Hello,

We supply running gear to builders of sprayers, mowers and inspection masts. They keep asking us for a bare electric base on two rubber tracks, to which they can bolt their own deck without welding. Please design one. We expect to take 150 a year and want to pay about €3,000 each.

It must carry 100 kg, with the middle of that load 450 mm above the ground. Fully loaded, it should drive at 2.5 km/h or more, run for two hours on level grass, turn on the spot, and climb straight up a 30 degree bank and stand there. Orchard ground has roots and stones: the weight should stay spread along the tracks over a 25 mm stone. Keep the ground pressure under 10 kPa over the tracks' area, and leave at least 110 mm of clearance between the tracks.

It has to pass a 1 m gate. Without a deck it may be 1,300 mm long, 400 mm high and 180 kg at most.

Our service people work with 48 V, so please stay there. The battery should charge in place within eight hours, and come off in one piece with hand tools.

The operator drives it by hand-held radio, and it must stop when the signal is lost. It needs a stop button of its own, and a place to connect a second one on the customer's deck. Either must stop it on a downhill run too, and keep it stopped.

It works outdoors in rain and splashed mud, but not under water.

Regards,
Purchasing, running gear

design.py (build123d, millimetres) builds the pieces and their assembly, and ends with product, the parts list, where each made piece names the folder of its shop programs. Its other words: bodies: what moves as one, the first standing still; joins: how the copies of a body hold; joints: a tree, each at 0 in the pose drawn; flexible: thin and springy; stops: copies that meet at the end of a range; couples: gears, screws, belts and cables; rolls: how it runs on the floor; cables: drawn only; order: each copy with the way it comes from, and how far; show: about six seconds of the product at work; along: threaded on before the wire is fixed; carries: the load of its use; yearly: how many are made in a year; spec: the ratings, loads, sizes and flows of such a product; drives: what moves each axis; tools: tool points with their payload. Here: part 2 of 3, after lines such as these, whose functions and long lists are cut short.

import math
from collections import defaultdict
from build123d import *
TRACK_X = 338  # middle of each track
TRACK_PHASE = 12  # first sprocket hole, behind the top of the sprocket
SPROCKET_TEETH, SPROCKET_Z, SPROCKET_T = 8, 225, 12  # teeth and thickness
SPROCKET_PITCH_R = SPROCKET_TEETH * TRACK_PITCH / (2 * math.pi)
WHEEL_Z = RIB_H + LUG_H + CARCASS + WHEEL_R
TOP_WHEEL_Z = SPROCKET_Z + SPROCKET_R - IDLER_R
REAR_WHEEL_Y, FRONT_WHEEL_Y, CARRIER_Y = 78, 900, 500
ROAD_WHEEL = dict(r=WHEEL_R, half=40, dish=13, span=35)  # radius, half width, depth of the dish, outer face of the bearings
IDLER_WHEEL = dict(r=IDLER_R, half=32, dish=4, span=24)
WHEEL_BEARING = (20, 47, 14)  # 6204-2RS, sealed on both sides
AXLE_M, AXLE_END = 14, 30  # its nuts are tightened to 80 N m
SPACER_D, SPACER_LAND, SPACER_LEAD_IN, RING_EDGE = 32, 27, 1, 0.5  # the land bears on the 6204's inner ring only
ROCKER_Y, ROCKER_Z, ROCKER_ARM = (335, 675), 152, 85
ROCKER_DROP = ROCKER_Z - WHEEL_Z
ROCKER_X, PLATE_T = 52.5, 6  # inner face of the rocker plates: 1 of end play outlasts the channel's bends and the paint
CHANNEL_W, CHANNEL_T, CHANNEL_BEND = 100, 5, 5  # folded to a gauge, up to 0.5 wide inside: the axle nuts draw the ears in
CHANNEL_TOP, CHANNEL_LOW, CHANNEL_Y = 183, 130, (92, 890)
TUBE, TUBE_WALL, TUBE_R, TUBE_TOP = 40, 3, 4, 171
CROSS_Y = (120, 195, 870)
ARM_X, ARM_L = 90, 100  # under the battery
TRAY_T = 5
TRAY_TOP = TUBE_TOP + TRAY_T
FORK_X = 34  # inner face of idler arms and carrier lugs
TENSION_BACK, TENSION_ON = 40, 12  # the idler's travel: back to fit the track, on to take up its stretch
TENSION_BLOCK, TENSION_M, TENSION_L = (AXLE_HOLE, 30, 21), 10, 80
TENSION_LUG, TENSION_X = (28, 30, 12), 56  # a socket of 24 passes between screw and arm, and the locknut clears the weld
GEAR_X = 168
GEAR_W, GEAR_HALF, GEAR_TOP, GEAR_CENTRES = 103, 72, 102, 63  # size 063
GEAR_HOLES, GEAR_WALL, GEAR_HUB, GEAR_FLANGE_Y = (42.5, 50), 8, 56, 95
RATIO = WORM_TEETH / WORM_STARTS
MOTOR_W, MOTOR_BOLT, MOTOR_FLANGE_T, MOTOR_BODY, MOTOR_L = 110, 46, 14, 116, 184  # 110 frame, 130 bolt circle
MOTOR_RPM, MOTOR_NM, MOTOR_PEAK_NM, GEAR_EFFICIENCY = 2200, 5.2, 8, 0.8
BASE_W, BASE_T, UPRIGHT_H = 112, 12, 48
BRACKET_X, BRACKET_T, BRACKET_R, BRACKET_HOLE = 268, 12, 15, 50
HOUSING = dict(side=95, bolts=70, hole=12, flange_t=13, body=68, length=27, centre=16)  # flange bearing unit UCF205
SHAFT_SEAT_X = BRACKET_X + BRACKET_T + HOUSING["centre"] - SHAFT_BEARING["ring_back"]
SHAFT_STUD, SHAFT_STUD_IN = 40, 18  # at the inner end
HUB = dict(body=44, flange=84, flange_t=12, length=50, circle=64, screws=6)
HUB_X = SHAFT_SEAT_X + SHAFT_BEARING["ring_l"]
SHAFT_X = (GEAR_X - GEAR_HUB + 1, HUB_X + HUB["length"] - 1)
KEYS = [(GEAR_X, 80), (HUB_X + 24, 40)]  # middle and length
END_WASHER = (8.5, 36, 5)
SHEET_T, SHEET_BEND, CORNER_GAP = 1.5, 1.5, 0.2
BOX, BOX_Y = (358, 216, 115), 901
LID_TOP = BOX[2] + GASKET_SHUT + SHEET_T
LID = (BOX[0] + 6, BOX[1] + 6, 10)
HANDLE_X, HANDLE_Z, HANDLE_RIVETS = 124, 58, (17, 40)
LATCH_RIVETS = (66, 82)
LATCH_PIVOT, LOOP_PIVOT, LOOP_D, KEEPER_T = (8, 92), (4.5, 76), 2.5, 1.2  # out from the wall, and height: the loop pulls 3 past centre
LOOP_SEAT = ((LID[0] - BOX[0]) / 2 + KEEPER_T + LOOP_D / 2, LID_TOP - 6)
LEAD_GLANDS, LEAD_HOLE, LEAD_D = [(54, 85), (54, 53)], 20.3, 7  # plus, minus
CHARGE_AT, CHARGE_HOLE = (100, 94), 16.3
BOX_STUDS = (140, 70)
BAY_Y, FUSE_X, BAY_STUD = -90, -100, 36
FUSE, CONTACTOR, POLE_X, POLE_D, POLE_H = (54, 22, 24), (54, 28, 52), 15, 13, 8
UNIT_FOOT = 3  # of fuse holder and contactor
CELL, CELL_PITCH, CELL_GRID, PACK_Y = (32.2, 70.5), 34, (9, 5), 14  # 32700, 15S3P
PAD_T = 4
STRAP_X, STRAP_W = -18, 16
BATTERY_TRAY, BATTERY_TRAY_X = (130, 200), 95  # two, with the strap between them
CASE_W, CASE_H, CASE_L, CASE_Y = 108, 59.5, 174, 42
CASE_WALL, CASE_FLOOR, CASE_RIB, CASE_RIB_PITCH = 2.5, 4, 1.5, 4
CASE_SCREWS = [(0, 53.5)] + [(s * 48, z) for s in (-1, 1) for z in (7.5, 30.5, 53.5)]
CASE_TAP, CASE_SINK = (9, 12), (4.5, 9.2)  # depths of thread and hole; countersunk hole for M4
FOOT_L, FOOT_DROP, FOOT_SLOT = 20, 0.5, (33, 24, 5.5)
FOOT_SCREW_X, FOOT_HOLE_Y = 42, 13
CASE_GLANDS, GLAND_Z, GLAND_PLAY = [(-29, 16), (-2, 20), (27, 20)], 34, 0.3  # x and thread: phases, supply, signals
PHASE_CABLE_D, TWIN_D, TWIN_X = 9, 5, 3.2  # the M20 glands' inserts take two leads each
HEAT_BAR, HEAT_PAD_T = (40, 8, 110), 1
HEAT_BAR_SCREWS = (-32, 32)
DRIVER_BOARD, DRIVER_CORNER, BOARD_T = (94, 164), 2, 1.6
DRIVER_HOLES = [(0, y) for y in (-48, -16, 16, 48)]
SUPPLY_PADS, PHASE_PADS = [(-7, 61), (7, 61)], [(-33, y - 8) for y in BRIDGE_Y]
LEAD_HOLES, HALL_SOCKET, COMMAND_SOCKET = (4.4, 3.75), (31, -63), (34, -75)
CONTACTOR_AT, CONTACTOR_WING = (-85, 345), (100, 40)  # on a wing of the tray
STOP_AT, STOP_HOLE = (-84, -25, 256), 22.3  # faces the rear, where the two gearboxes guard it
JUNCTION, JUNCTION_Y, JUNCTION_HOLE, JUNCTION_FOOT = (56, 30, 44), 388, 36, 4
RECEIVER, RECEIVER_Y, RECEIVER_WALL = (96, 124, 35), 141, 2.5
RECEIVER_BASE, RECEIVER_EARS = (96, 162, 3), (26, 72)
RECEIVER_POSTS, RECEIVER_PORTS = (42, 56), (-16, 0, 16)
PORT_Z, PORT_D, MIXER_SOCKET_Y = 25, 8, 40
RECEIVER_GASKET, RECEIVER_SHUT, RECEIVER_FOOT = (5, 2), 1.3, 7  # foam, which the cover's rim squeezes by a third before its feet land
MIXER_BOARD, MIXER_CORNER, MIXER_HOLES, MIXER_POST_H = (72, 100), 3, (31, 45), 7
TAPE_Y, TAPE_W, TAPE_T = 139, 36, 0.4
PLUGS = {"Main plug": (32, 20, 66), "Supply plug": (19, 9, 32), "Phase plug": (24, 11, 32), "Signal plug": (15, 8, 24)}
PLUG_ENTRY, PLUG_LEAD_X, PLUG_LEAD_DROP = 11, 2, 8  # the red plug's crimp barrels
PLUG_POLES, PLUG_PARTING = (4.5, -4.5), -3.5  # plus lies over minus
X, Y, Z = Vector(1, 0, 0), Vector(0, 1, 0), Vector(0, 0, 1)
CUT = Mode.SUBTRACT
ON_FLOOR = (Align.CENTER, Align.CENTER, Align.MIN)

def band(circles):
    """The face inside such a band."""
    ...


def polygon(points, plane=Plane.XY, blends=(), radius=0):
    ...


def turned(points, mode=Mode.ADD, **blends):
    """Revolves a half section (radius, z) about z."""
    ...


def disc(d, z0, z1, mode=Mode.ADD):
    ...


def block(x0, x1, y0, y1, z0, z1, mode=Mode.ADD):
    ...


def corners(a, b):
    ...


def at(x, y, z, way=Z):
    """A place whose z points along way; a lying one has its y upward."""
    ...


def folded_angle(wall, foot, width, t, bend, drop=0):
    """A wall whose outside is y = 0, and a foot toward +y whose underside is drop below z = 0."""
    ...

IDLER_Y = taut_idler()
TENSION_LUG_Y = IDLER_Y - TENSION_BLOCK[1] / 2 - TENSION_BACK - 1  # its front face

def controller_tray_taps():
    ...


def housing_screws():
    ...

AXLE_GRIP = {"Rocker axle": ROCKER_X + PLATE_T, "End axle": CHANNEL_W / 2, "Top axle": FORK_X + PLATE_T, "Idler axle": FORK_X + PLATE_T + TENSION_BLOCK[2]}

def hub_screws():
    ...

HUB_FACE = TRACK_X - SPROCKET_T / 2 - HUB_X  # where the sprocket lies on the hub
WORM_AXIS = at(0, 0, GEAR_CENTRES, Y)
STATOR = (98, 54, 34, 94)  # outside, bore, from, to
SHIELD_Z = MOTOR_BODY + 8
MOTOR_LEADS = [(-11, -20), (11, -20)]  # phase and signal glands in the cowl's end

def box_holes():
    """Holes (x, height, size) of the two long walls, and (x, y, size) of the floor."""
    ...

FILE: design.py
def make_latch_lever():
    """Shut. The wire loop pulls between pivot and wall, and so keeps the lever down; both as one piece"""
    (low_z, low_y), (seat_z, seat_y) = LOOP_PIVOT, LOOP_SEAT
    with BuildPart() as lever:
        for s in (-1, 1):
            with BuildSketch(Plane.ZY.offset(s * 9)):
                add(band([(5, 52, 3), (*LATCH_PIVOT, 4), (*LOOP_PIVOT, 3.5)]))
            extrude(amount=1, both=True)
        block(-9, 9, 50, 58, 5, 7)
        for s in (-1, 1):  # heads of its pin
            with Locations(at(s * 10, *LATCH_PIVOT[::-1], X * s)):
                disc(4, 0, 0.8)
        with BuildLine() as loop:
            half = [(8.5, low_y, low_z), (13, low_y, low_z), (13, seat_y, seat_z)]
            FilletPolyline(*half, *[(-x, y, z) for x, y, z in reversed(half)], radius=2)
        with BuildSketch(Plane(loop.line @ 0, z_dir=loop.line % 0)):
            Circle(LOOP_D / 2)
        sweep(path=loop.line)
    return lever.part


def make_latch_keeper():
    """A plate on the lid's skirt, curled up into a hook for the loop."""
    (z, y), r = LOOP_SEAT, LOOP_D / 2
    with BuildPart() as keeper:
        with BuildSketch(Plane.ZY):
            for radius, mode in ((r + KEEPER_T, Mode.ADD), (r, CUT)):
                add(band([(z, y, radius), (z + radius, y + 3, 0), (z - radius, y + 3, 0)]), mode=mode)
            with Locations((z - r, LID_TOP - LID[2])):
                Rectangle(KEEPER_T, y + 3 - LID_TOP + LID[2], align=(Align.MAX, Align.MIN))
        extrude(amount=8, both=True)
    return keeper.part


def make_strap():
    """Polyester strap round lid and box, about the middle of the box's floor."""
    lid, top, r = LID[1] / 2, LID_TOP, SHEET_T + SHEET_BEND
    half = [(BOX[1] / 2 - r, r, r), (lid, top - LID[2], 0), (lid - r, top - r, r)]
    bends = half + [(-y, z, radius) for y, z, radius in reversed(half)]
    with BuildPart() as strap:
        with BuildSketch(Plane.YZ):
            add(band([(y, z, radius + 0.8) for y, z, radius in bends]))
            add(band(bends), mode=CUT)
        extrude(amount=STRAP_W / 2, both=True)
    return strap.part


PACK = (CELL_GRID[0] * CELL_PITCH + 4, CELL_GRID[1] * CELL_PITCH + 4)
STRIP_T, SHEET_PACK_T = 0.3, 1
LINK_W, BUSBAR_W = 16, 32  # three nickel links share the pack's current; a bridge or terminal takes it all, in 9.6 mm2 of copper
SIDE_PAD = (PACK[1], 50, 15)  # two a side, squeezed by a quarter
PLUS_AT, TAB_Y = (-4 * CELL_PITCH, 2 * CELL_PITCH), 26  # where the pack's two leads start


def make_cell_holder():
    with BuildPart() as holder:
        with BuildSketch():
            RectangleRounded(*PACK, 6)
            with GridLocations(CELL_PITCH, CELL_PITCH, *CELL_GRID):
                Circle(CELL[0] / 2, mode=CUT)
            with GridLocations(CELL_PITCH, CELL_PITCH, CELL_GRID[0] - 1, CELL_GRID[1] - 1):
                Circle(4, mode=CUT)
        extrude(amount=10)
    return holder.part


def make_nickel_link():
    """Joins two groups of three cells, with a window between each four."""
    with BuildPart() as link:
        with BuildSketch():
            Rectangle(2 * CELL_PITCH + LINK_W, CELL_PITCH + LINK_W)
            with GridLocations(CELL_PITCH, 0, 2, 1):
                Rectangle(CELL_PITCH - LINK_W, CELL_PITCH - LINK_W, mode=CUT)
        extrude(amount=STRIP_T)
    return link.part


def make_busbar(cells, tab=False):
    """Nickel-plated copper along a row of cells."""
    with BuildPart() as bar:
        with BuildSketch():
            Rectangle((cells - 1) * CELL_PITCH + LINK_W, BUSBAR_W)
            if tab:
                Rectangle(BUSBAR_W, TAB_Y + 5, align=(Align.CENTER, Align.MAX))
        extrude(amount=STRIP_T)
    return bar.part


def make_top_sheet():
    with BuildPart() as sheet:
        add(make_slab(*PACK, SHEET_PACK_T, 6))
        with Locations(PLUS_AT):
            disc(12, 0, SHEET_PACK_T, CUT)
    return sheet.part


def make_slab(length, width, thick, corner=2):
    with BuildPart() as slab:
        with BuildSketch():
            RectangleRounded(length, width, corner)
        extrude(amount=thick)
    return slab.part


def make_floor_pad():
    return make_slab(*PACK, PAD_T)


def make_side_pad():
    return make_slab(*SIDE_PAD)


def make_bms_board():
    with BuildPart() as board:
        block(-75, 75, -40, 40, 3, 4.6)
        with Locations(corners(69, 34)):
            disc(6, 0, 11)
        with GridLocations(14, 30, 9, 2):  # switching transistors
            block(-5, 5, -5, 5, 4.6, 11)
        with Locations((70, 0), (20, -35), (60, 35)):  # terminals: cells, load and charger
            block(-5, 5, -5, 5, 4.6, 11)
    return board.part


def make_bay_unit(length, width, height, hole):
    """Contactor or covered fuse block, with two feet and two covered M6 terminals on top."""
    with BuildPart() as unit:
        with BuildSketch():
            SlotCenterToCenter(2 * BAY_STUD, 14)
            with Locations((-BAY_STUD, 0), (BAY_STUD, 0)):
                Circle(hole / 2, mode=CUT)
        extrude(amount=UNIT_FOOT)
        with BuildSketch():
            RectangleRounded(length, width, 4)
        extrude(amount=height)
        with Locations((-POLE_X, 0), (POLE_X, 0)):
            disc(POLE_D, height, height + POLE_H)
    return unit.part


def make_stop_button():
    """A mushroom of 40."""
    with BuildPart() as button:
        turned([(0, -36), (10, -36), (10, -12), (11, -12), (11, 0), (14, 0), (14, 7), (8, 9), (8, 16), (20, 16), (20, 22), (12, 26), (0, 27)])
    return button.part


def make_charge_socket():
    """With its cap on."""
    with BuildPart() as socket:
        turned([(0, -16), (6, -16), (6, -9), (8, -9), (8, 0), (10, 0), (10, 2), (8, 2), (8, 3), (9.5, 3), (9.5, 9), (8.5, 10), (0, 10)])
    return socket.part


def make_gland(thread, bore, leads=(0,)):
    with BuildPart() as gland:
        with BuildSketch():
            RegularPolygon(thread / 2 + 2, 6, major_radius=False)
        extrude(amount=4)
        r = thread / 2
        turned([(0, -8), (r, -8), (r, 6), (r + 1.8, 6), (r + 1.8, 16), (r - 0.5, 21), (0, 21)])
        with Locations([(x, 0) for x in leads]):
            disc(bore, -8, 21, CUT)
    return gland.part


def make_plug(width, thick, length):
    """A keyed two-part plug, mated, along z about its parting line."""
    with BuildPart() as plug:
        with BuildSketch():
            RectangleRounded(width, thick, 2)
        extrude(amount=length / 2, both=True)
        for s in (-1, 1):
            block(-width / 2 - 1, width / 2 + 1, -thick / 2 - 1, thick / 2 + 1, s * 0.4, s * length / 6)
            with Locations([(k * width / 2, 0, s * z * length / 20) for k in (-1, 1) for z in (5, 7, 9)]):
                Box(2, thick, 1.5, mode=CUT)
    return plug.part


def make_main_plug():
    """Two halves side by side: the battery's two leads enter one at the top, the chassis' two leave the other at the side."""
    width, thick, length = PLUGS["Main plug"]
    half = [(10, -length / 2), (10, 9 - length / 2), (width / 2, 9 - length / 2), (width / 2, length / 2 - 16), (8, length / 2)]
    with BuildPart() as plug:
        extrude(polygon(half + [(-x, z) for x, z in reversed(half)], Plane.XZ), amount=thick / 2, both=True)
        with Locations([(k * width / 2, 0, z) for k in (-1, 1) for z in range(-20, 0, 5)]):  # grips
            Box(2, thick, 1.5, mode=CUT)
        with Locations([(PLUG_PARTING, k * thick / 2, 0) for k in (-1, 1)]):
            Box(0.8, 2, length, mode=CUT)
        for y in PLUG_POLES:
            with Locations(at(PLUG_LEAD_X, y, length / 2, -Z), at(-width / 2, y, length / 2 - PLUG_LEAD_DROP, X)):
                disc(LEAD_D + 0.4, 0, PLUG_ENTRY, CUT)
    return plug.part


def make_junction_block():
    with BuildPart() as junction:
        with BuildSketch():
            RectangleRounded(2 * JUNCTION_HOLE + 14, JUNCTION[1], 4)
            with Locations((-JUNCTION_HOLE, 0), (JUNCTION_HOLE, 0)):
                Circle(2.75, mode=CUT)
        extrude(amount=JUNCTION_FOOT)
        with BuildSketch():
            RectangleRounded(*JUNCTION[:2], 3)
        extrude(amount=JUNCTION[2])
    return junction.part


# ================================================================ controllers, along y from the case's rear end
BOARD_Z = CASE_FLOOR + HEAT_BAR[1] + HEAT_PAD_T


def case_outline():
    """Outside of the extrusion (x, z): fine ribs on both sides and on top."""
    x, top, rib = CASE_W / 2, CASE_H, CASE_RIB
    half = [(x - 1, 0), (x, 1), (x, 4)]
    for z in range(4, 55, CASE_RIB_PITCH):
        half += [(x - rib, z), (x - rib, z + 2), (x, z + 2), (x, z + 4)]
    half[-1:] = [(x, top - 1), (x - 1, top)]
    for u in range(51, 0, -CASE_RIB_PITCH):
        half += [(u, top), (u, top - rib), (u - 2, top - rib), (u - 2, top)]
    return half + [(-u, z) for u, z in reversed(half)]


def case_hollow():
    """Inside of the extrusion, with a boss for each screw."""
    x, top, boss = CASE_W / 2 - CASE_RIB - CASE_WALL, CASE_H - CASE_RIB - CASE_WALL, 44.5
    half = [(boss, CASE_FLOOR), (boss, BOARD_Z), (x, BOARD_Z), (x, 26), (boss, 27.5), (boss, 33.5), (x, 35), (x, 49),
            (boss, 50.5), (boss - 1, top), (4.5, top), (3, 50)]
    return half + [(-u, z) for u, z in reversed(half)]


def make_controller_case():
    with BuildPart() as case:
        with BuildSketch(Plane.XZ):
            add(polygon(case_outline()))
            add(polygon(case_hollow()), mode=CUT)
        extrude(amount=-CASE_L)
        with Locations([at(x, y, z, way) for x, z in CASE_SCREWS for y, way in ((0, -Y), (CASE_L, Y))]):
            disc(3, -CASE_TAP[0], 0, CUT)
            disc(2.5, -CASE_TAP[1], 0, CUT)
        with Locations([at(0, CASE_L / 2 + y, 0, -Z) for y in HEAT_BAR_SCREWS]):
            CounterSinkHole(CASE_SINK[0] / 2, CASE_SINK[1] / 2, depth=CASE_FLOOR, counter_sink_angle=90)
    return case.part


def end_plate_wall(glands):
    """The upright part of an end plate, about the case's bottom edge."""
    low = SHEET_T + SHEET_BEND - FOOT_DROP
    with BuildSketch() as wall:
        with Locations((0, low)):
            Rectangle(CASE_W, CASE_H - 1 - low, align=(Align.CENTER, Align.MIN))
        fillet(vertices().group_by(Axis.Y)[-1], 2)
        with Locations(CASE_SCREWS):
            Circle(1.7, mode=CUT)
        for x, size in CASE_GLANDS * glands:
            with Locations((x, GLAND_Z)):
                Circle((size + GLAND_PLAY) / 2, mode=CUT)
    return wall.sketch


def end_plate_foot():
    """The slotted foot, y from the case's end."""
    start, (x, length, width) = SHEET_T + SHEET_BEND, FOOT_SLOT
    with BuildSketch() as foot:
        with Locations((0, start)):
            Rectangle(CASE_W, FOOT_L - start, align=(Align.CENTER, Align.MIN))
        fillet(vertices().group_by(Axis.Y)[-1], 3)
        with Locations((-x, FOOT_HOLE_Y), (x, FOOT_HOLE_Y)):
            SlotOverall(length, width, mode=CUT)
        with Locations((0, FOOT_HOLE_Y)):
            SlotOverall(9, width, mode=CUT)
    return foot.sketch


def end_plate(glands):
    with BuildPart() as plate:
        folded_angle(end_plate_wall(glands), end_plate_foot(), CASE_W, SHEET_T, SHEET_BEND, FOOT_DROP)
    return plate.part


def make_controller_rear_plate():
    return end_plate(glands=False)


def make_controller_front_plate():
    return end_plate(glands=True)


def make_heat_bar():
    width, thick, length = HEAT_BAR
    with BuildPart() as bar:
        Box(width, length, thick, align=ON_FLOOR)
        with Locations(DRIVER_HOLES):
            disc(3, 0, thick, CUT)
        with Locations([(0, y) for y in HEAT_BAR_SCREWS]):
            disc(4, 0, thick, CUT)
    return bar.part


def drilled_sheet(size, holes, thick, corner):
    with BuildPart() as sheet:
        with BuildSketch():
            RectangleRounded(*size, corner)
            with Locations(holes):
                Circle(1.6, mode=CUT)
        extrude(amount=thick)
    return sheet.part


def make_thermal_pad():
    return drilled_sheet((HEAT_BAR[0], HEAT_BAR[2]), DRIVER_HOLES, HEAT_PAD_T, 2)


def make_driver_board():
    with BuildPart() as board:
        add(drilled_sheet(DRIVER_BOARD, DRIVER_HOLES, BOARD_T, DRIVER_CORNER))
        for pads, d in zip((SUPPLY_PADS, PHASE_PADS), LEAD_HOLES):
            with Locations(pads):
                disc(d, 0, BOARD_T, CUT)
    return board.part


def make_mixer_board():
    return drilled_sheet(MIXER_BOARD, corners(*MIXER_HOLES), BOARD_T, MIXER_CORNER)


def make_receiver_base():
    width, length, thick = RECEIVER_BASE
    with BuildPart() as base:
        with BuildSketch():
            RectangleRounded(width, length, 5)
            with Locations(corners(*RECEIVER_EARS)):
                Circle(2.25, mode=CUT)
        extrude(amount=thick)
        with Locations(corners(*MIXER_HOLES)):
            disc(7, thick, thick + MIXER_POST_H)
            disc(2.3, 1, thick + MIXER_POST_H, CUT)
        with Locations([at(x, y, 0, -Z) for x, y in corners(*RECEIVER_POSTS)]):
            CounterSinkHole(3.4 / 2, 7 / 2, depth=thick, counter_sink_angle=90)
    return base.part


def make_receiver_cover():
    width, length, height = RECEIVER
    with BuildPart() as cover:
        with BuildSketch():
            RectangleRounded(width, length, 3)
        extrude(amount=height)
        fillet(cover.edges().group_by(Axis.Z)[-1], 1.5)
        with BuildSketch():
            Rectangle(width - 2 * RECEIVER_WALL, length - 2 * RECEIVER_WALL)
            with Locations(corners(*RECEIVER_POSTS)):
                RectangleRounded(10, 10, 3, mode=CUT)
        extrude(amount=height - RECEIVER_WALL, mode=CUT)
        block(-width, width, -length, length, 0, RECEIVER_SHUT, CUT)
        with Locations(corners(*RECEIVER_POSTS)):
            disc(RECEIVER_FOOT, 0, RECEIVER_SHUT)
            disc(4, 0, 9, CUT)
            disc(6, height - 0.5, height, CUT)
        with Locations([at(x, length / 2, PORT_Z, Y) for x in RECEIVER_PORTS]):
            disc(PORT_D, -RECEIVER_WALL, 0, CUT)
    return cover.part


def make_receiver_gasket():
    """Runs under the cover's rim and round each of its feet."""
    (width, length, _), (wide, thick) = RECEIVER, RECEIVER_GASKET
    with BuildPart() as gasket:
        with BuildSketch():
            RectangleRounded(width, length, 3)
            Rectangle(width - 2 * wide, length - 2 * wide, mode=CUT)
            with Locations(corners(*RECEIVER_POSTS)):
                RectangleRounded(12, 12, 3)
                Circle(RECEIVER_FOOT / 2 + 0.1, mode=CUT)
        extrude(amount=thick)
    return gasket.part


def make_grommet():
    """As it sits, stretched over its cable."""
    r, bore, wall = PORT_D / 2, TWIN_D / 2, RECEIVER_WALL
    with BuildPart() as grommet:
        turned([(bore, -wall - 1.5), (r + 1.5, -wall - 1.5), (r + 1.5, -wall), (r, -wall), (r, 0), (r + 1.5, 0), (r + 1.5, 1.5), (bore, 1.5)])
    return grommet.part


def make_tape():
    """Turns of tape round both controllers and the receiver box, about the lower case's floor."""
    x, top = CASE_W / 2, 2 * CASE_H + RECEIVER_BASE[2] + RECEIVER[2]
    half = [(x - 1, 0, 0), (x, 1, 0), (x, 2 * CASE_H - 1, 0), (RECEIVER[0] / 2 - 1.5, top - 1.5, 1.5)]
    bends = half + [(-u, z, r) for u, z, r in reversed(half)]
    with BuildPart() as tape:
        with BuildSketch(Plane.XZ):
            add(band([(u, z, r + TAPE_T) for u, z, r in bends]))
            add(band(bends), mode=CUT)
        extrude(amount=TAPE_W / 2, both=True)
    return tape.part


# ================================================================ standard parts
LOCKNUT_H = {4: 5, 6: 7, 8: 9.2, 10: 11.4}  # over the nylon insert
HEXAGON = {4: (7, 3.2), 6: (10, 5.2), 8: (13, 6.8), 10: (16, 8.4), 14: (21, 12.8)}  # across flats, height of the nut
WASHER = {5: (5.3, 10, 1), 6: (6.4, 12, 1.6), 8: (8.4, 16, 1.6), 10: (10.5, 20, 2), 14: (15, 28, 2.5)}
CAP_HEAD = {5: 8.5, 8: 13, 10: 16}


def hexagon(flats, height):
    with BuildSketch() as section:
        RegularPolygon(flats / 2, 6, major_radius=False)
    extrude(section.sketch, amount=height)
    r, cut = flats / 2, flats * 0.06
    turned([(0, 0), (r, 0), (r * 1.16, cut), (r * 1.16, height - cut), (r, height), (0, height)], Mode.INTERSECT)


def socket(flats, top, depth):
    with BuildSketch(Plane.XY.offset(top)) as section:
        RegularPolygon(flats / 2, 6, major_radius=False)
    extrude(section.sketch, amount=-depth, mode=CUT)


def make_nut(m, flats=None, height=None):
    with BuildPart() as nut:
        hexagon(flats or HEXAGON[m][0], height or HEXAGON[m][1])
        disc(m, 0, 2 * m, CUT)
    return nut.part


def make_locknut(m):
    flats, height = HEXAGON[m]
    with BuildPart() as nut:
        hexagon(flats, height)
        turned([(0, height), (0.47 * flats, height), (0.4 * flats, LOCKNUT_H[m]), (0, LOCKNUT_H[m])])
        disc(m, 0, 2 * m, CUT)
    return nut.part


def make_dome_nut(m):
    flats = HEXAGON[m][0]
    r = 0.475 * flats
    with BuildPart() as nut:
        hexagon(flats, 0.8 * m)
        disc(2 * r, 0.8 * m, 2 * m - r)
        with Locations((0, 0, 2 * m - r)):
            Sphere(r, arc_size1=0, align=ON_FLOOR)
        disc(m, 0, 1.2 * m, CUT)
    return nut.part


def make_hex_bolt(m, length):
    with BuildPart() as bolt:
        hexagon(HEXAGON[m][0], {8: 5.3, 10: 6.4}[m])
        disc(m, -length, 0)
    return bolt.part


def make_stud(m, length):
    with BuildPart() as stud:
        disc(m, -length, 0)
    return stud.part


def make_cap_screw(m, length):
    with BuildPart() as screw:
        disc(CAP_HEAD[m], 0, m)
        chamfer(screw.edges().sort_by(Axis.Z)[-1], m / 10)
        socket(0.78 * m, m, 0.55 * m)
        disc(m, -length, 0)
    return screw.part


def make_round_screw(m, length, head, height):
    """Button and pan heads."""
    r = head / 2
    with BuildPart() as screw:
        turned([(0, -length), (m / 2, -length), (m / 2, 0), (r, 0), (r, height / 4), (0.8 * r, 0.7 * height), (0.45 * r, height), (0, height)])
        socket(0.6 * m, height, 0.6 * height)
    return screw.part


def make_countersunk_screw(m, length):
    with BuildPart() as screw:
        turned([(0, -length), (m / 2, -length), (m / 2, -0.62 * m), (1.12 * m, 0), (0, 0)])
        socket(0.6 * m, 0, 0.45 * m)
    return screw.part


def make_rivet(d, grip):
    head = [(d / 2, 0), (0.875 * d, 0), (0.75 * d, 0.33 * d), (0.4 * d, 0.55 * d), (0, 0.6 * d)]
    with BuildPart() as rivet:
        turned(head + [(r, -grip - z) for r, z in reversed(head)])
    return rivet.part


def make_insert():
    with BuildPart() as insert:
        disc(4, -4, 0)
        disc(3, -4, 0, CUT)
    return insert.part


def race(bore, outside):
    """Where a ball bearing's inner ring ends."""
    return bore + 0.32 * (outside - bore)


def make_inner_ring(bore, outside, width):
    r, out, edge = bore / 2, race(bore, outside) / 2, 0.6
    with BuildPart() as ring:
        turned([(r + edge, 0), (out, 0), (out, width), (r + edge, width), (r, width - edge), (r, edge)])
    return ring.part


def make_outer_ring(bore, outside, width):
    """With the balls and seals."""
    r, inner = outside / 2, race(bore, outside) / 2 + 0.05
    rim = r - 0.15 * (outside - bore)
    with BuildPart() as ring:
        turned([(inner, 0.3), (rim, 0.3), (rim, 0), (r - 0.6, 0), (r, 0.6), (r, width - 0.6), (r - 0.6, width), (rim, width), (rim, width - 0.3), (inner, width - 0.3)])
    return ring.part


# ================================================================ where each copy stands, what moves it, how it is joined and put in
# Screws and studs in tapped holes, the shafts' nuts and the idlers' domed nuts go in with medium thread-locker, which is not among the joins
places, bodies, joins, order = defaultdict(list), defaultdict(list, frame=[]), [], []
joints, stops, couples, drives = [], [], [], []
SIDES = {"left": -1, "right": 1}


def fit(name, place, body="frame"):
    places[name].append(place)
    copy = f"{name}-{len(places[name])}"
    bodies[body].append(copy)
    return copy


def put(steps, copies, way=None, travel=0, **more):
    step = {"put": [copies] if isinstance(copies, str) else list(copies), **more}
    steps.append(step | ({"from": list(way), "travel": travel} if way else {}))


def group(steps, name, inner, way, travel, **more):
    steps.append({"group": name, "steps": inner})
    put(steps, "@" + name, way, travel, **more)


def join(kind, first, *others):
    joins.extend([first, other, kind] for other in others)


def hinge(name, on, point, axis=-X, **more):
    joints.append({"name": name, "type": "hinge", "on": on, "moves": name, "at": list(point), "axis": list(axis), **more})


def side_view(x, y=0, z=0):
    """For a plate that is drawn as seen from the right: its underside lies at x."""
    return at(x, y, z, X)


def lay_frame():
    """MIG-welded in a jig; fillet seams."""
    tube_z, steps = TUBE_TOP - TUBE / 2, []
    channels = {s: fit("Side channel", Pos(s * TRACK_X, 0, 0)) for s in SIDES.values()}
    tubes = [fit("Cross tube", Pos(0, y, tube_z)) for y in CROSS_Y]
    put(steps, channels[-1])
    put(steps, tubes, Z, 80)
    put(steps, channels[1], X, 40)
    arms = [fit("Battery arm", Pos(s * ARM_X, CROSS_Y[2] + (TUBE + ARM_L) / 2, tube_z) * Rot(0, 0, 90)) for s in (-1, 1)]
    put(steps, arms, Z, 60)
    join("weld", tubes[2], *arms)
    idler_arms, bases = {}, {}
    for s, channel in channels.items():
        join("weld", channel, *tubes)
        base = bases[s] = fit("Gearbox base", Pos(s * GEAR_X, 0, SPROCKET_Z - GEAR_HALF - BASE_T))
        upright = fit("Gearbox upright", at(s * GEAR_X, -GEAR_HALF, SPROCKET_Z - GEAR_HALF - BASE_T, -Y))
        bracket = fit("Bearing bracket", side_view(s * (BRACKET_X + BRACKET_T / 2) - BRACKET_T / 2, 0, SPROCKET_Z))
        join("weld", tubes[0], base, bracket)
        join("weld", base, upright)
        put(steps, [base, bracket], -Y, 60)
        put(steps, upright, -Y, 20)
        for k in (-1, 1):
            x = s * TRACK_X + k * (FORK_X + PLATE_T / 2) - PLATE_T / 2
            arm = idler_arms[s, k] = fit("Idler arm", side_view(x, IDLER_Y, TOP_WHEEL_Z))
            carrier = fit("Carrier lug", side_view(x, CARRIER_Y, TOP_WHEEL_Z))
            lug = fit("Tension lug", at(s * TRACK_X + k * TENSION_X, TENSION_LUG_Y, TOP_WHEEL_Z, -Y) * Rot(0, 0, 90 - 90 * k))
            join("weld", channel, arm, carrier)
            join("weld", arm, lug)
            put(steps, [arm, carrier], Z, 90)
            put(steps, lug, X * k, 30)
    trays = [fit("Battery tray", Pos(s * BATTERY_TRAY_X, BOX_Y, TUBE_TOP) * Rot(0, 0, 90 - 90 * s)) for s in (-1, 1)]
    for tray, arm in zip(trays, arms):
        join("weld", tray, tubes[2], arm)
    trays.append(fit("Controller tray", Pos(0, 0, TUBE_TOP)))
    join("weld", trays[-1], *tubes[:2])
    put(steps, trays, Z, 100)
    bracket = fit("Stop bracket", Pos(*STOP_AT[:2], SPROCKET_Z - GEAR_HALF - TRAY_T))
    join("weld", bracket, bases[-1])
    put(steps, bracket, -Y, 130)
    order.extend(steps)
    label = fit("Type label", at(TRACK_X - CHANNEL_W / 2, 817, CHANNEL_LOW + 21, -X))
    join("glue", label, channels[1])
    put(order, label, -X, 20)
    return channels, idler_arms, tubes


def lay_wheel(piece, name, carrier, centre):
    """A wheel is built aside, and its bearings keep all three spacers. Gives the wheel and one spacer."""
    narrow = piece == "Idler wheel"
    span, width = (IDLER_WHEEL if narrow else ROAD_WHEEL)["span"], WHEEL_BEARING[2]
    here, steps, inner_rings = at(*centre, X), [], {}
    wheel = fit(piece, here, name)
    put(steps, wheel)
    for way in (-1, 1):
        seat = at(*centre, X * way) * Pos(0, 0, span - width)
        outer, inner_rings[way] = fit("Wheel bearing outer", seat, name), fit("Wheel bearing inner", seat, carrier)
        join("press", wheel, outer)
        put(steps, [outer, inner_rings[way]], X * way, 35)
        if way < 0:
            put(steps, fit("Idler inner spacer" if narrow else "Road inner spacer", here * Pos(0, 0, width - span), carrier), X, 80)
    for way, ring in inner_rings.items():
        spacer = fit("Rocker spacer" if piece == "Road wheel" else "Side spacer", at(*centre, X * way) * Pos(0, 0, span), carrier)
        join("press", ring, spacer)
        put(steps, spacer, X * way, 20)
    group(order, name, steps, Z if narrow else -Z, 130)
    hinge(name, carrier, centre)
    return wheel, spacer


def lay_axle(piece, carrier, centre, out):
    """Axle, washers and nuts; out is the way to the robot's outside. Gives the copies by kind."""
    grip, ends = AXLE_GRIP[piece], {way: at(*centre, X * way) for way in (-1, 1)}
    made = {"axle": fit(piece, ends[1], carrier)}
    put(order, made["axle"], X * out, 2 * (grip + AXLE_END) + 5)
    if piece == "Idler axle":
        stack = {"Tension block": -TENSION_BLOCK[2], "Dome nut M14": 0}
    else:
        stack = {"Washer M14": 0, "Nut M14": WASHER[14][2], "Dome nut M14": WASHER[14][2] + HEXAGON[14][1]}
    for way, end in ends.items():
        for name, z in stack.items():
            made[name, way] = fit(name, end * Pos(0, 0, grip + z), carrier)
            put(order, made[name, way], X * way, 40)
    return made


def lay_rocker(name, s, y, channel):
    x, reach = s * TRACK_X, math.hypot(ROCKER_ARM, ROCKER_DROP)
    ends = {way: at(x, y, ROCKER_Z, X * way) for way in (-1, 1)}
    for way, end in ends.items():
        bush = fit("Rocker bush", end * Pos(0, 0, CHANNEL_W / 2))
        join("press", bush, channel)
        put(order, bush, X * way, 20)
    put(order, fit("Rocker pin", ends[1], name), X * s, 130)
    for way, end in ends.items():
        put(order, fit("Rocker plate", end * Pos(0, 0, ROCKER_X), name), X * way, 20)
        put(order, fit("Black washer M10", end * Pos(0, 0, ROCKER_X + PLATE_T), name), X * way, 20)
        put(order, fit("Button screw M10", end * Pos(0, 0, ROCKER_X + PLATE_T + WASHER[10][2]), name), X * way, 40)
    # It swings until a spacer meets the channel's lower edge; the wheel then runs 4 under the roof.
    swing = math.degrees(math.atan2(ROCKER_DROP, ROCKER_ARM) - math.asin((ROCKER_Z - CHANNEL_LOW + SPACER_D / 2) / reach))
    hinge(name, "frame", (x, y, ROCKER_Z), range=[-swing, swing], holds_by="load")
    made = []
    for k, which in ((-1, "rear"), (1, "front")):
        centre = (x, y + k * ROCKER_ARM, WHEEL_Z)
        wheel, spacer = lay_wheel("Road wheel", f"{name} {which} wheel", name, centre)
        lay_axle("Rocker axle", name, centre, s)
        made.append((f"{name} {which} wheel", wheel))
        stops.append({"joint": name, "at": -k * swing, "between": [spacer, channel]})
    return made


def lay_tensioner(side, s, idler_arms):
    """The idler's axle slides in the arms' forks; two screws push it on, and nuts lock them and clamp it.

    A new track is taut at 0, and ends the range there; the forks and screws go on by TENSION_ON.
    The screws are backed off first and the idler pushed after them, and each locknut turns with its screw
    """
    slide, centre, turns = f"{side} tensioner", (s * TRACK_X, IDLER_Y, TOP_WHEEL_Z), 360 / 1.5
    after = {f"{side} tension screw {n}": -TENSION_BACK * turns for n in (1, 2)}
    joints.append({"name": slide, "type": "slide", "on": "frame", "moves": slide, "at": list(centre), "axis": list(Y), "range": [-TENSION_BACK, 0], "after": after})
    wheel, made = lay_wheel("Idler wheel", f"{side} idler", slide, centre)[0], lay_axle("Idler axle", slide, centre, s)
    next(j for j in joints if j["name"] == slide)["holds_by"] = [made["Tension block", 1], idler_arms[s, 1]]
    stops.append({"joint": slide, "at": -TENSION_BACK, "between": [made["axle"], idler_arms[s, 1]]})
    tip = IDLER_Y - TENSION_BLOCK[1] / 2
    for name, k in zip(after, (-1, 1)):
        x = s * TRACK_X + k * TENSION_X
        nut = fit("Nut M10", at(x, TENSION_LUG_Y - TENSION_LUG[2], TOP_WHEEL_Z, -Y), name)
        screw = fit("Tension screw", at(x, tip - TENSION_L, TOP_WHEEL_Z, -Y), name)
        steps = []
        put(steps, screw)
        put(steps, nut, Y, TENSION_L)
        group(order, name, steps, -Y, 60)
        joints.append({"name": name, "type": "screw", "on": "frame", "moves": name, "at": [x, TENSION_LUG_Y, TOP_WHEEL_Z], "axis": list(Y),
                       "pitch": 1.5, "range": [(TENSION_LUG_Y - TENSION_LUG[2] - tip) * turns, 0], "comes_out": True})
    return f"{side} idler", wheel


GEAR_BEARING, WORM_BEARINGS = (45, 75, 16), {"Worm rear bearing": ((25, 52, 15), -61), "Worm front bearing": ((35, 62, 14), 46)}  # 6009, 6205, 6007
MOTOR_BEARINGS = {"Motor front bearing": ((20, 47, 14), 3), "Motor rear bearing": ((17, 40, 12), MOTOR_BODY - 6)}  # 6204, 6203


def lay_gearbox(here, keyed, output, rotor):
    worm_axis = here * WORM_AXIS
    made = [fit("Gearbox housing", here), fit("Worm", worm_axis, rotor), fit("Worm wheel", here * at(0, 0, 0, X), output),
            fit("Wheel hub", keyed, output), fit("Gearbox flange", worm_axis), fit("Input seal", worm_axis * Pos(0, 0, 62)),
            fit("End cap", here * at(0, 8 - GEAR_HALF, GEAR_CENTRES, -Y)), fit("End cap centre", here * at(0, 1 - GEAR_HALF, GEAR_CENTRES, -Y)),
            fit("Oil plug", here * Pos(0, 36, GEAR_TOP - 1.5))]
    for way in (-1, 1):
        side = here * at(0, 0, 0, X * way)
        made += [fit("Gearbox cover", side), fit("Output seal", side * Pos(0, 0, 44)),
                 fit("Output bearing outer", side * Pos(0, 0, 26)), fit("Output bearing inner", side * Pos(0, 0, 26), output)]
    for name, (_, z) in WORM_BEARINGS.items():
        made += [fit(name + " outer", worm_axis * Pos(0, 0, z)), fit(name + " inner", worm_axis * Pos(0, 0, z), rotor)]
    return made


def lay_motor(here, rotor):
    made = [fit("Motor stator", here), fit("Motor rotor", here, rotor), fit("Motor magnets", here, rotor), fit("Brake disc", here * Pos(0, 0, SHIELD_Z + 3.3), rotor)]
    made += [fit(name, here) for name in ("Motor flange", "Motor body", "Motor winding", "Motor shield", "Hall board", "Motor brake", "Motor cowl")]
    made.append(fit("Cowl screw", here * at(0, 58, MOTOR_BODY + 4, Y)))
    for name, (_, z) in MOTOR_BEARINGS.items():
        made += [fit(name + " outer", here * Pos(0, 0, z)), fit(name + " inner", here * Pos(0, 0, z), rotor)]
    return made

def lay_drive(side, s):
    """Motor, gearbox, shaft and sprocket of one side. Gives the sprocket's copy."""
    output, rotor, out = f"{side} track", f"{side} motor", X * s
    x, worm_z, floor = s * GEAR_X, SPROCKET_Z + GEAR_CENTRES, SPROCKET_Z - GEAR_HALF
    along = lambda d: at(s * d, 0, SPROCKET_Z, out) * Rot(0, 0, s * math.degrees(TRACK_PHASE / SPROCKET_PITCH_R))
    gearbox, motor, steps = lay_gearbox(Pos(x, 0, SPROCKET_Z), along(GEAR_X), output, rotor), lay_motor(at(x, GEAR_FLANGE_Y, worm_z, Y), rotor), []
    put(steps, gearbox)
    put(steps, motor, Y, 50)
    faces = (GEAR_FLANGE_Y - 10, GEAR_FLANGE_Y + MOTOR_FLANGE_T)
    for k in (1, -1):  # the lower screws go in from the motor's side, where the driver has room
        spots = [(x + j * MOTOR_BOLT, worm_z + k * MOTOR_BOLT) for j in (-1, 1)]
        put(steps, [fit("Locknut M8", at(u, faces[k > 0], z, Y * k)) for u, z in spots], Z * k, 30)
        put(steps, [fit("Cap screw M8x35", at(u, faces[k < 0], z, -Y * k)) for u, z in spots], -Y * k, 200)
    group(order, f"{side} gear motor", steps, Z, 120)

    # The gearbox stands loose until the bearing unit, pushed home on the shaft, has met the bracket; the unit is bolted last, where the shaft holds it.
    shaft, steps = fit("Drive shaft", along(0), output), []
    put(steps, shaft)
    put(steps, fit("Long key", along(KEYS[0][0]), output), along(0).x_axis.direction, 20)
    group(order, f"{side} shaft", steps, out, 260)
    seat = at(s * (BRACKET_X + BRACKET_T), 0, SPROCKET_Z, out)
    unit = [fit("Bearing housing", seat), fit("Shaft bearing outer", seat * Pos(0, 0, HOUSING["centre"])), fit("Shaft bearing inner", along(SHAFT_SEAT_X), output)]
    put(order, unit, out, 100)
    for j in (-1, 1):
        u, inner = x + j * GEAR_HOLES[0], GEAR_HALF - GEAR_WALL
        for point, nut, way, screw in (((u, GEAR_HOLES[1], floor - BASE_T), (u, GEAR_HOLES[1], floor + GEAR_WALL), -Z, "Cap screw M8x35"),
                                       ((u, -GEAR_HALF - PLATE_T, SPROCKET_Z - GEAR_HOLES[1]), (u, -inner, SPROCKET_Z - GEAR_HOLES[1]), -Y, "Cap screw M8x30")):
            put(order, fit("Locknut M8", at(*nut, -way)), X * j, 25)
            put(order, fit("Washer M8", at(*point, way)), way, 20)
            put(order, fit(screw, at(*point, way) * Pos(0, 0, WASHER[8][2])), way, 45)
    put(order, [fit("Cap screw M10x45", seat * Pos(u, v, HOUSING["flange_t"])) for u, v in housing_screws()], out, 50)
    for name, z in (("Black washer M10", 0), ("Locknut M10", WASHER[10][2])):
        put(order, [fit(name, at(s * BRACKET_X, 0, SPROCKET_Z, -out) * Pos(u, v, z)) for u, v in housing_screws()], -out, 22)
    put(order, fit("Short key", along(KEYS[1][0]), output), along(0).x_axis.direction, 20)
    put(order, fit("Sprocket hub", along(HUB_X), output), out, 70)
    sprocket = fit("Sprocket", along(HUB_X + HUB_FACE), output)
    put(order, sprocket, out, 50)
    put(order, [fit("Cap screw M8x20", along(HUB_X + HUB_FACE + SPROCKET_T) * Pos(u, v), output) for u, v in hub_screws()], out, 40)
    put(order, fit("Shaft stud", at(s * (SHAFT_X[0] + SHAFT_STUD_IN - SHAFT_STUD), 0, SPROCKET_Z, -out), output), -out, 25)
    for d, way, fastener in ((HUB_X + HUB["length"], out, "End bolt"), (GEAR_X - GEAR_HUB, -out, "End nut")):
        end = at(s * d, 0, SPROCKET_Z, way)
        put(order, fit("End washer", end, output), way, 25)
        put(order, fit("Washer M8", end * Pos(0, 0, END_WASHER[2]), output), way, 20)
        put(order, fit(fastener, end * Pos(0, 0, END_WASHER[2] + WASHER[8][2]), output), way, 40)

    hinge(output, "frame", (s * TRACK_X, 0, SPROCKET_Z))
    hinge(rotor, "frame", (x, 0, worm_z), -Y)
    couples.append({"follows": rotor, "drive": output, "ratio": RATIO, "between": gearbox[1:3], "unit": True})
    drives.append({"joint": output, "by": motor[:2], "rated": round(MOTOR_NM * RATIO * GEAR_EFFICIENCY), "peak": round(MOTOR_PEAK_NM * RATIO * GEAR_EFFICIENCY),
                   "speed": MOTOR_RPM * 6 / RATIO, "brake": True})
    return sprocket


def lay_side(side, s, channel, idler_arms):
    x, idle = s * TRACK_X, []
    for which, y in zip(("rear", "front"), ROCKER_Y):
        idle += lay_rocker(f"{side} {which} rocker", s, y, channel)
    for name, piece, axle, centre in (("rear wheel", "End wheel", "End axle", (x, REAR_WHEEL_Y, WHEEL_Z)), ("front wheel", "End wheel", "End axle", (x, FRONT_WHEEL_Y, WHEEL_Z)),
                                      ("carrier", "Idler wheel", "Top axle", (x, CARRIER_Y, TOP_WHEEL_Z))):
        idle.append((f"{side} {name}", lay_wheel(piece, f"{side} {name}", "frame", centre)[0]))
        lay_axle(axle, "frame", centre, s)
    idle.append(lay_tensioner(side, s, idler_arms))
    sprocket = lay_drive(side, s)
    track = fit("Track", Pos(x, 0, 0))
    put(order, track, in_place="wound")  # hooked over the sprocket and levered over the drawn-back idler
    couples.extend({"follows": name, "drive": f"{side} track", "between": [sprocket, wheel], "belt": track} for name, wheel in idle)
    stops.append({"joint": f"{side} tensioner", "at": 0, "between": [idle[-1][1], track]})


def lay_gland(steps, name, size, place, wall):
    """A gland from outside and its locknut from inside."""
    way = place.z_axis.direction
    put(steps, fit(f"{name} M{size}", place), way, 30)
    put(steps, fit(f"Gland nut M{size}", place * Pos(0, 0, -wall - 4)), -way, 12)


def lay_controller(here, steps, name):
    middle, inner, board_steps = here * Pos(0, CASE_L / 2, 0), [], []
    put(inner, fit("Controller case", here))
    put(board_steps, fit("Heat bar", middle * Pos(0, 0, CASE_FLOOR)))
    put(board_steps, fit("Thermal pad", middle * Pos(0, 0, BOARD_Z - HEAT_PAD_T)), Z, 10)
    put(board_steps, fit("Driver board", middle * Pos(0, 0, BOARD_Z)), Z, 10)
    put(board_steps, [fit("Pan screw M3x8", middle * Pos(x, y, BOARD_Z + BOARD_T)) for x, y in DRIVER_HOLES], Z, 15)
    group(inner, name + " board", board_steps, Y, CASE_L + 5)
    put(inner, [fit("Countersunk screw M4", middle * at(0, y, 0, -Z)) for y in HEAT_BAR_SCREWS], -Z, 15)
    put(inner, fit("Controller rear plate", here * Rot(0, 0, 180)), -Y, 20)  # both plates are bedded on silicone sealant, left out
    plate_steps = []
    put(plate_steps, fit("Controller front plate", here * Pos(0, CASE_L, 0)))
    for kind, (x, size) in zip(("Gland", "Twin gland", "Twin gland"), CASE_GLANDS):
        lay_gland(plate_steps, kind, size, here * at(x, CASE_L + SHEET_T, GLAND_Z, Y), SHEET_T)
    group(inner, name + " front", plate_steps, Y, 20)
    for y, way in ((-SHEET_T, -Y), (CASE_L + SHEET_T, Y)):
        put(inner, [fit("Pan screw M3x8", here * at(x, y, z, way)) for x, z in CASE_SCREWS], way, 25)
    group(steps, name, inner, Z, 70)
    return f"Controller case-{len(places['Controller case'])}"


def lay_receiver(here, steps):
    inner, deck = [], RECEIVER_BASE[2]
    base = fit("Receiver base", here)
    put(inner, base)
    put(inner, fit("Mixer board", here * Pos(0, 0, deck + MIXER_POST_H)), Z, 15)
    put(inner, [fit("Tapping screw", here * Pos(x, y, deck + MIXER_POST_H + BOARD_T)) for x, y in corners(*MIXER_HOLES)], Z, 15)
    gasket = fit("Receiver gasket", here * Pos(0, 0, deck))
    join("glue", base, gasket)  # self-adhesive
    put(inner, gasket, Z, 20)
    cover, cover_steps = fit("Receiver cover", here * Pos(0, 0, deck)), []
    inserts = [fit("Insert M3", here * at(x, y, deck, -Z)) for x, y in corners(*RECEIVER_POSTS)]
    grommets = [fit("Grommet", here * at(x, RECEIVER[1] / 2, deck + PORT_Z, Y)) for x in RECEIVER_PORTS]
    join("press", cover, *inserts)  # knurled, and melted in
    put(cover_steps, cover)
    put(cover_steps, inserts, -Z, 10)
    put(cover_steps, grommets, Y, 10)
    group(inner, "receiver top", cover_steps, Z, 30)
    put(inner, [fit("Countersunk screw M3", here * at(x, y, 0, -Z)) for x, y in corners(*RECEIVER_POSTS)], -Z, 15)
    group(steps, "receiver", inner, Z, 45)
    return cover


CASE_Z = (TRAY_TOP + FOOT_DROP, TRAY_TOP + FOOT_DROP + CASE_H)


def lay_controls():
    steps = []
    held = [lay_controller(Pos(0, CASE_Y, z), steps, name) for z, name in zip(CASE_Z, ("right controller", "left controller"))]
    held.append(lay_receiver(Pos(0, RECEIVER_Y, CASE_Z[1] + CASE_H), steps))
    tape = fit("Tape", Pos(0, TAPE_Y, CASE_Z[0]))
    join("glue", tape, *held)  # self-adhesive, three turns as one band
    put(steps, tape, in_place="wound")
    group(order, "controls", steps, Z, 200)
    put(order, fit("Junction block", Pos(0, JUNCTION_Y, TRAY_TOP)), Z, 40)
    put(order, fit("Contactor", Pos(*CONTACTOR_AT, TRAY_TOP)), Z, 70)
    feet = [("Cap screw M5x8", SHEET_T)] * 4 + [("Cap screw M5x10", JUNCTION_FOOT)] * 2 + [("Cap screw M5x10", UNIT_FOOT)] * 2
    for (screw, foot), (x, y) in zip(feet, controller_tray_taps()):
        path = [[0, 0, 16], [math.copysign(30, x), 0, 0]] if foot == SHEET_T else [[0, 0, 60]]
        put(order, fit("Washer M5", Pos(x, y, TRAY_TOP + foot)), path=path)
        put(order, fit(screw, Pos(x, y, TRAY_TOP + foot + WASHER[5][2])), path=path)
    button = at(*STOP_AT, -Y)
    put(order, fit("Stop button", button), -Y, 45)
    put(order, fit("Button nut", button * Pos(0, 0, -TRAY_T - 4)), path=[[0, 34, 0], [0, 0, 100]])


CELL_TOP = SHEET_PACK_T + STRIP_T + CELL[1]
PACK_TOP = CELL_TOP + STRIP_T + SHEET_PACK_T


def lay_pack(here):
    """Fifteen groups of three cells, linked in a serpentine by welded strips, with the management board on top."""
    cell_z = CELL_TOP - CELL[1]
    spot = lambda column, row, z: here * Pos((1 - column) * 3 * CELL_PITCH, (row - 2) * CELL_PITCH, z)
    sheets = [fit("Bottom sheet", here), fit("Top sheet", here * Pos(0, 0, CELL_TOP + STRIP_T))]
    holders = [fit("Cell holder", here * Pos(0, 0, z)) for z in (cell_z, CELL_TOP - 10)]
    groups = [(column, row if column % 2 == 0 else 4 - row) for column in range(3) for row in range(5)]
    cells = [[fit("Cell", spot(*g, cell_z) * Pos(k * CELL_PITCH, 0, 0)) for k in (-1, 0, 1)] for g in groups]
    strips = [fit("Minus terminal", spot(*groups[0], SHEET_PACK_T))]
    for k, (a, b) in enumerate(zip(groups, groups[1:])):
        strips.append(fit("Nickel link" if a[0] == b[0] else "Nickel bridge", spot((a[0] + b[0]) / 2, (a[1] + b[1]) / 2, SHEET_PACK_T if k % 2 else CELL_TOP)))
    strips.append(fit("Plus terminal", spot(*groups[-1], CELL_TOP)))
    board = [fit("Management board", here * Pos(0, 0, PACK_TOP)), fit("Management heat plate", here * Pos(0, 0, PACK_TOP + 11))]
    for k, three in enumerate(cells):
        for strip in strips[k:k + 2]:
            join("weld", strip, *three)
    for k, (sheet, holder) in enumerate(zip(sheets, holders)):
        join("press", holder, *sum(cells, []))
        join("glue", sheet, *strips[k::2])
    join("glue", board[0], sheets[1], board[1])
    return sheets + holders + sum(cells, []) + strips + board


def lay_battery():
    here, (width, depth, height), steps = Pos(0, BOX_Y, TRAY_TOP), BOX, []
    box = fit("Battery box", here)
    put(steps, box)
    ends = {s: fit("Box end", here * at(s * (width / 2 - SHEET_T), 0, 0, X * s)) for s in (-1, 1)}
    for s, end in ends.items():
        join("weld", box, end)  # TIG, tight all round
        put(steps, end, X * s, 20)
    for name, spots, z, way in (("Stud M6", corners(*BOX_STUDS), SHEET_T, -Z), ("Stud M4", [h[:2] for h in box_holes()["floor"][4:]], 0, Z)):
        studs = [fit(name, here * at(x, y, z, way)) for x, y in spots]
        join("press", box, *studs)  # hardened stainless studs, clinched into the sheet
        put(steps, studs, -way, 25)
    levers, keepers = {}, {}
    for s in (-1, 1):
        plate, side = here * at(s * HANDLE_X, -depth / 2, HANDLE_Z, -Y) * Rot(0, 0, 90 - 90 * s), here * at(s * width / 2, 0, 0, X * s)
        put(steps, fit("Handle", plate), -Y, 20)
        put(steps, [fit("Rivet", plate * Pos(x, y, SHEET_T)) for x, y in corners(*HANDLE_RIVETS)], -Y, 20)
        latch = [fit("Latch base", side), fit("Latch lever", side)]
        levers[latch[1]], keepers[s] = list(X * s * 12), fit("Latch keeper", side)
        put(steps, latch, X * s, 20)
        put(steps, [fit("Rivet", side * Pos(0, z, SHEET_T)) for z in LATCH_RIVETS], X * s, 20)
    put(steps, fit("Fuse holder", here * Pos(FUSE_X, BAY_Y, SHEET_T)), Z, height + 5)
    put(steps, [fit("Locknut M4", here * Pos(FUSE_X + s * BAY_STUD, BAY_Y, SHEET_T + UNIT_FOOT)) for s in (-1, 1)], Z, height + 5)
    for x, z in LEAD_GLANDS:
        lay_gland(steps, "Gland", 20, here * at(x, -depth / 2, z, -Y), SHEET_T)
    floor_pad = fit("Floor pad", here * Pos(0, PACK_Y, SHEET_T))
    side_pads, inner_pads = ([fit("Side pad", here * at(s * (width / 2 - SHEET_T - k * SIDE_PAD[2]), PACK_Y, SHEET_T + PAD_T + SIDE_PAD[1] / 2, -X * s))
                              for s in (-1, 1)] for k in range(2))
    pack = lay_pack(here * Pos(0, PACK_Y, SHEET_T + PAD_T))
    join("glue", box, floor_pad)
    join("glue", floor_pad, pack[0])  # the pads are self-adhesive, this one on both faces
    for pad, *neighbours in zip(side_pads, ends.values(), inner_pads):
        join("glue", pad, *neighbours)
    put(steps, floor_pad, Z, height + 5)
    put(steps, side_pads, Z, height + 5)
    put(steps, inner_pads, Z, height + 5)
    put(steps, pack, Z, height + 5)
    inlet = here * at(CHARGE_AT[0], depth / 2, CHARGE_AT[1], Y)
    put(steps, fit("Charge socket", inlet), Y, 45)
    put(steps, fit("Gland nut M16", inlet * Pos(0, 0, -SHEET_T - 4)), -Y, 36)
    lid, gasket = (fit(name, here * at(0, 0, LID_TOP - drop, -Z)) for name, drop in (("Battery lid", 0), ("Lid gasket", SHEET_T)))
    join("glue", lid, gasket)
    lid_steps = []
    put(lid_steps, lid)
    for s, keeper in keepers.items():
        join("weld", lid, keeper)  # spot-welded
        put(lid_steps, keeper, X * s, 15)
    put(lid_steps, gasket, -Z, 15)
    group(steps, "lid", lid_steps, Z, 20, aside=levers)  # the latches stand open meanwhile
    strap = fit("Strap", here * Pos(STRAP_X, 0, 0))
    join("tie", strap, lid)  # drawn tight, and its ends heat-sealed
    put(steps, strap, in_place="wound")
    group(order, "battery", steps, Z, 180)
    for name, drop in (("Washer M6", 0), ("Locknut M6", WASHER[6][2])):
        put(order, [fit(name, here * at(x, y, -TRAY_T - drop, -Z)) for x, y in corners(*BOX_STUDS)], -Z, 20)


# ================================================================ harness
# Rails
#   48 V, 90 A peak: pack, 80 A fuse, red two-pole plug, junction block, contactor, junction block; back through the plug and the management board; 10 mm2.
#   48 V, 45 A peak, the bus: junction block, yellow plug, the bridge of each driver board; 6 mm2.
#   48 V, 1.1 A, RUN: from the battery's side of the contactor through a 3 A fuse and the stop button to the contactor's coil and the mixer board,
#     and on through each command cable to that driver's logic, gate drivers and brake coil. Nothing feeds it from the bus, so the button,
#     which is the main switch too, drops both brakes, both bridges and the contactor, even with the motors turning or the contactor stuck.
#     A deck brings its own stop button, wired in series at the junction block.
#   Pre-charge, 1.1 A peak: RUN, a diode and 47 ohm on the mixer board, a second 3 A fuse, the bus. The mixer pulls the coil in once the bus is within 3 V, after 0.3 s.
#   52.5 V, 5 A: charging socket, 10 A fuse, pack, and back through the charging port of the management board, which reads the thermistor and each group of cells.
#     Braking current returns through the load port, which never blocks it. At 54.8 V the drivers slow down; at 57 V a trip on each opens its bridge and drops its brake.
#   12 V, 5 V and 3.3 V, 0.2 A in all: made from RUN on each driver board, for gate drivers, Hall sensors and controller; 5 V and 3.3 V on the mixer board, for its radio.
#     Each board's converter takes RUN through 22 ohm, so that the leads don't ring when the button closes.
# Each motor: three phases of 4 mm2 from its driver's half bridges, through a red plug. Its Hall sensors (5 V, three
#   inputs) and its brake (48 V, 0.4 A, a switched output) share a seven-core cable with a black plug.
# The upper controller drives the left motor, the lower the right. Each has a four-core command cable from the mixer (RUN, serial, ground);
#   the mixer has one from the junction block (RUN, ground, coil, bus), on a five-pole plug that enters neither command socket.
# There is no fan, and no cable crosses a moving joint.
RED, DARK, ORANGE = "#d8322a plastic", "#17181a plastic", "#e07a20 plastic"
PHASES = ("#e0c020 plastic", "#2a9a48 plastic", "#2858c0 plastic")
cables = []


def via(here, *stations):
    """Stations (x, y, z, heading) in the frame of here, as the robot sees them."""
    return [((here * Pos(x, y, z)).position, (here * Pos(Vector(way))).position - here.position) for x, y, z, way in stations]


def free(*stations):
    return via(Pos(), *stations)


def lead(d, finish, *runs):
    cables.append({"d": d, "finish": finish, "through": [["frame", list(point), list(way.normalized())] for run in runs for point, way in run]})


def hang(name, x, y, z, way):
    """A plug that hangs on its leads, both halves as one piece"""
    here = at(x, y, z, Vector(way).normalized())
    put(order, fit(name, here), Z, 20)
    return [here * Pos(0, 0, k * PLUGS[name][2] / 2) for k in (-1, 1)]  # its two ends


def wire_battery():
    """Pack, fuse and charging socket, and the two main leads across the open bay to the red plug."""
    box, floor = Pos(0, BOX_Y, TRAY_TOP), SHEET_T + PAD_T
    pack, board = box * Pos(0, PACK_Y, floor), box * Pos(0, PACK_Y, floor + PACK_TOP + 7.5)
    fuse, socket = box * Pos(FUSE_X, BAY_Y, SHEET_T + FUSE[2] + POLE_H), box * Pos(CHARGE_AT[0], BOX[1] / 2, CHARGE_AT[1])
    plus, minus = (via(box * Pos(x, -BOX[1] / 2, z), (0, 8, 0, -Y), (0, -22, 0, -Y)) for x, z in LEAD_GLANDS)
    lead(LEAD_D, RED, via(pack, (*PLUS_AT, CELL_TOP + STRIP_T, Z)), via(box, (-136, 52, 108, -Y), (-118, -55, 108, (0.15, -1, 0))),
         via(fuse, (-POLE_X, 0, 40, -Z), (-POLE_X, 0, 0, -Z)))
    lead(LEAD_D, DARK, via(pack, (3 * CELL_PITCH, -2 * CELL_PITCH - TAB_Y, SHEET_PACK_T + STRIP_T, Z)),
         via(box, (102, -81, 72, Z), (104, -50, 103, Y), (108, -18, 96, (0, 1, -0.3))), via(board, (75, 0, 0, -X)))
    top = hang("Main plug", -62, 432, 242, (38, 37, 44))[1]
    into = [via(top, (PLUG_LEAD_X, y, 0, -Z), (PLUG_LEAD_X, y, -PLUG_ENTRY, -Z)) for y in PLUG_POLES]
    lead(LEAD_D, RED, via(fuse, (POLE_X, 0, 0, Z), (POLE_X, 0, 36, Z)), via(box, (-52, -88, 102, X), (24, -72, 92, (1, 0, -0.25))), plus,
         free((40, 682, 244, (-0.25, -1, -0.05)), (10, 562, 270, (-0.3, -1, 0.25)), (-18, 496, 284, (-0.5, -1, 0))), into[0])
    lead(LEAD_D, DARK, via(board, (20, -40, 0, -Y)), via(box, (-20, -80, 85, (-1, -0.3, 0)), (-48, -86, 57, -Z), (-20, -84, 29, X), (26, -77, 46, (1, 0, 0.35)), (46, -83.5, 52, (1, -0.95, 0.2))), minus,
         free((46, 690, 222, (-0.2, -1, 0.05)), (18, 566, 260, (-0.3, -1, 0.3)), (-12, 498, 276, (-0.5, -1, 0))), into[1])
    lead(3, RED, via(fuse, (-3, 7, -POLE_H, Z), (-3, 7, 34, Z)), via(box, (-103, -52, 98, Y), (-103, 14, 102, Y), (-60, 60, 102, X), (66, 62, 99, X)), via(socket, (2.5, -16, 0, Y)))
    lead(3, DARK, via(socket, (-2.5, -16, 0, -Y)), via(board, (60, 40, 0, -Y)))
    return top


def wire_junction(plug):
    """From the red plug to the junction block."""
    (width, depth, height), side = JUNCTION, PLUGS["Main plug"][0] / 2
    junction, contactor, button = Pos(0, JUNCTION_Y, TRAY_TOP), Pos(*CONTACTOR_AT, TRAY_TOP), Pos(*STOP_AT)
    for finish, y, entry in zip((RED, DARK), PLUG_POLES, ((-8, 0), (4, 8))):
        lead(LEAD_D, finish, via(plug, (PLUG_ENTRY - side, y, -PLUG_LEAD_DROP, -X), (-side, y, -PLUG_LEAD_DROP, -X)), via(junction, (*entry, height, -Z)))
    for k in (-1, 1):
        lead(LEAD_D, DARK, via(contactor, (k * POLE_X, POLE_D / 2, CONTACTOR[2] + POLE_H / 2, Y)), via(junction, (-width / 2, 2 - 5 * k, 33 + 6 * k, (1, 0.3, -0.4))))
    for k in (-1, 1):
        lead(2.5, ORANGE, via(contactor, (CONTACTOR[0] / 2, 2 * k, 22, X)), via(junction, (-22 - 2 * k, -depth / 2, 22, Y)))
        lead(2.5, ORANGE, via(button, (4 * k, 36, 0, Y)), free((2 * k - 66, 56, 220, (0.2, 0.6, -1)), (1.5 * k - 60, 100, TRAY_TOP + 4, Y), (1.5 * k - 60, 236, TRAY_TOP + 4, Y),
             (1.5 * k - 30, 324, TRAY_TOP + 4, (0.3, 1, 0))), via(junction, (2 * k - 22, -depth / 2, 8, Y)))


def wire_motor(s):
    """From the cowl's glands to the winding, the Hall board and the brake. Gives the ways in through both glands."""
    motor = at(s * GEAR_X, GEAR_FLANGE_Y, SPROCKET_Z + GEAR_CENTRES, Y)
    phase, signal = (motor * Pos(x, y, MOTOR_L - 2) for x, y in MOTOR_LEADS[::-s])
    for k, finish in enumerate(PHASES):
        x = 3.4 * (k - 1)
        lead(3, finish, via(phase, (0.8 * x, 0, 0, -Z)), via(motor, (x + 5 * s, -34, 168, (-0.2 * s, -1, -0.15)), (x, -47, 150, -Z), (x, -47, 120, -Z), (x, -41, STATOR[3] + 11, (0, 1, -1))))
    lead(1.5, DARK, via(signal, (0, -1, 0, -Z)), via(motor, (-8 * s, -32, 166, (0.3 * s, -1, -0.2)), (0, -43, 152, -Z), (0, -43, 116, -Z), (0, -36, MOTOR_BODY - 6.8, Y)))
    lead(2.5, ORANGE, via(signal, (0, 1, 0, -Z), (0, 1, SHIELD_Z + 38 - MOTOR_L, -Z)))
    return [via(gland, (0, 0, 16, -Z), (0, 0, 0, -Z)) for gland in (phase, signal)]
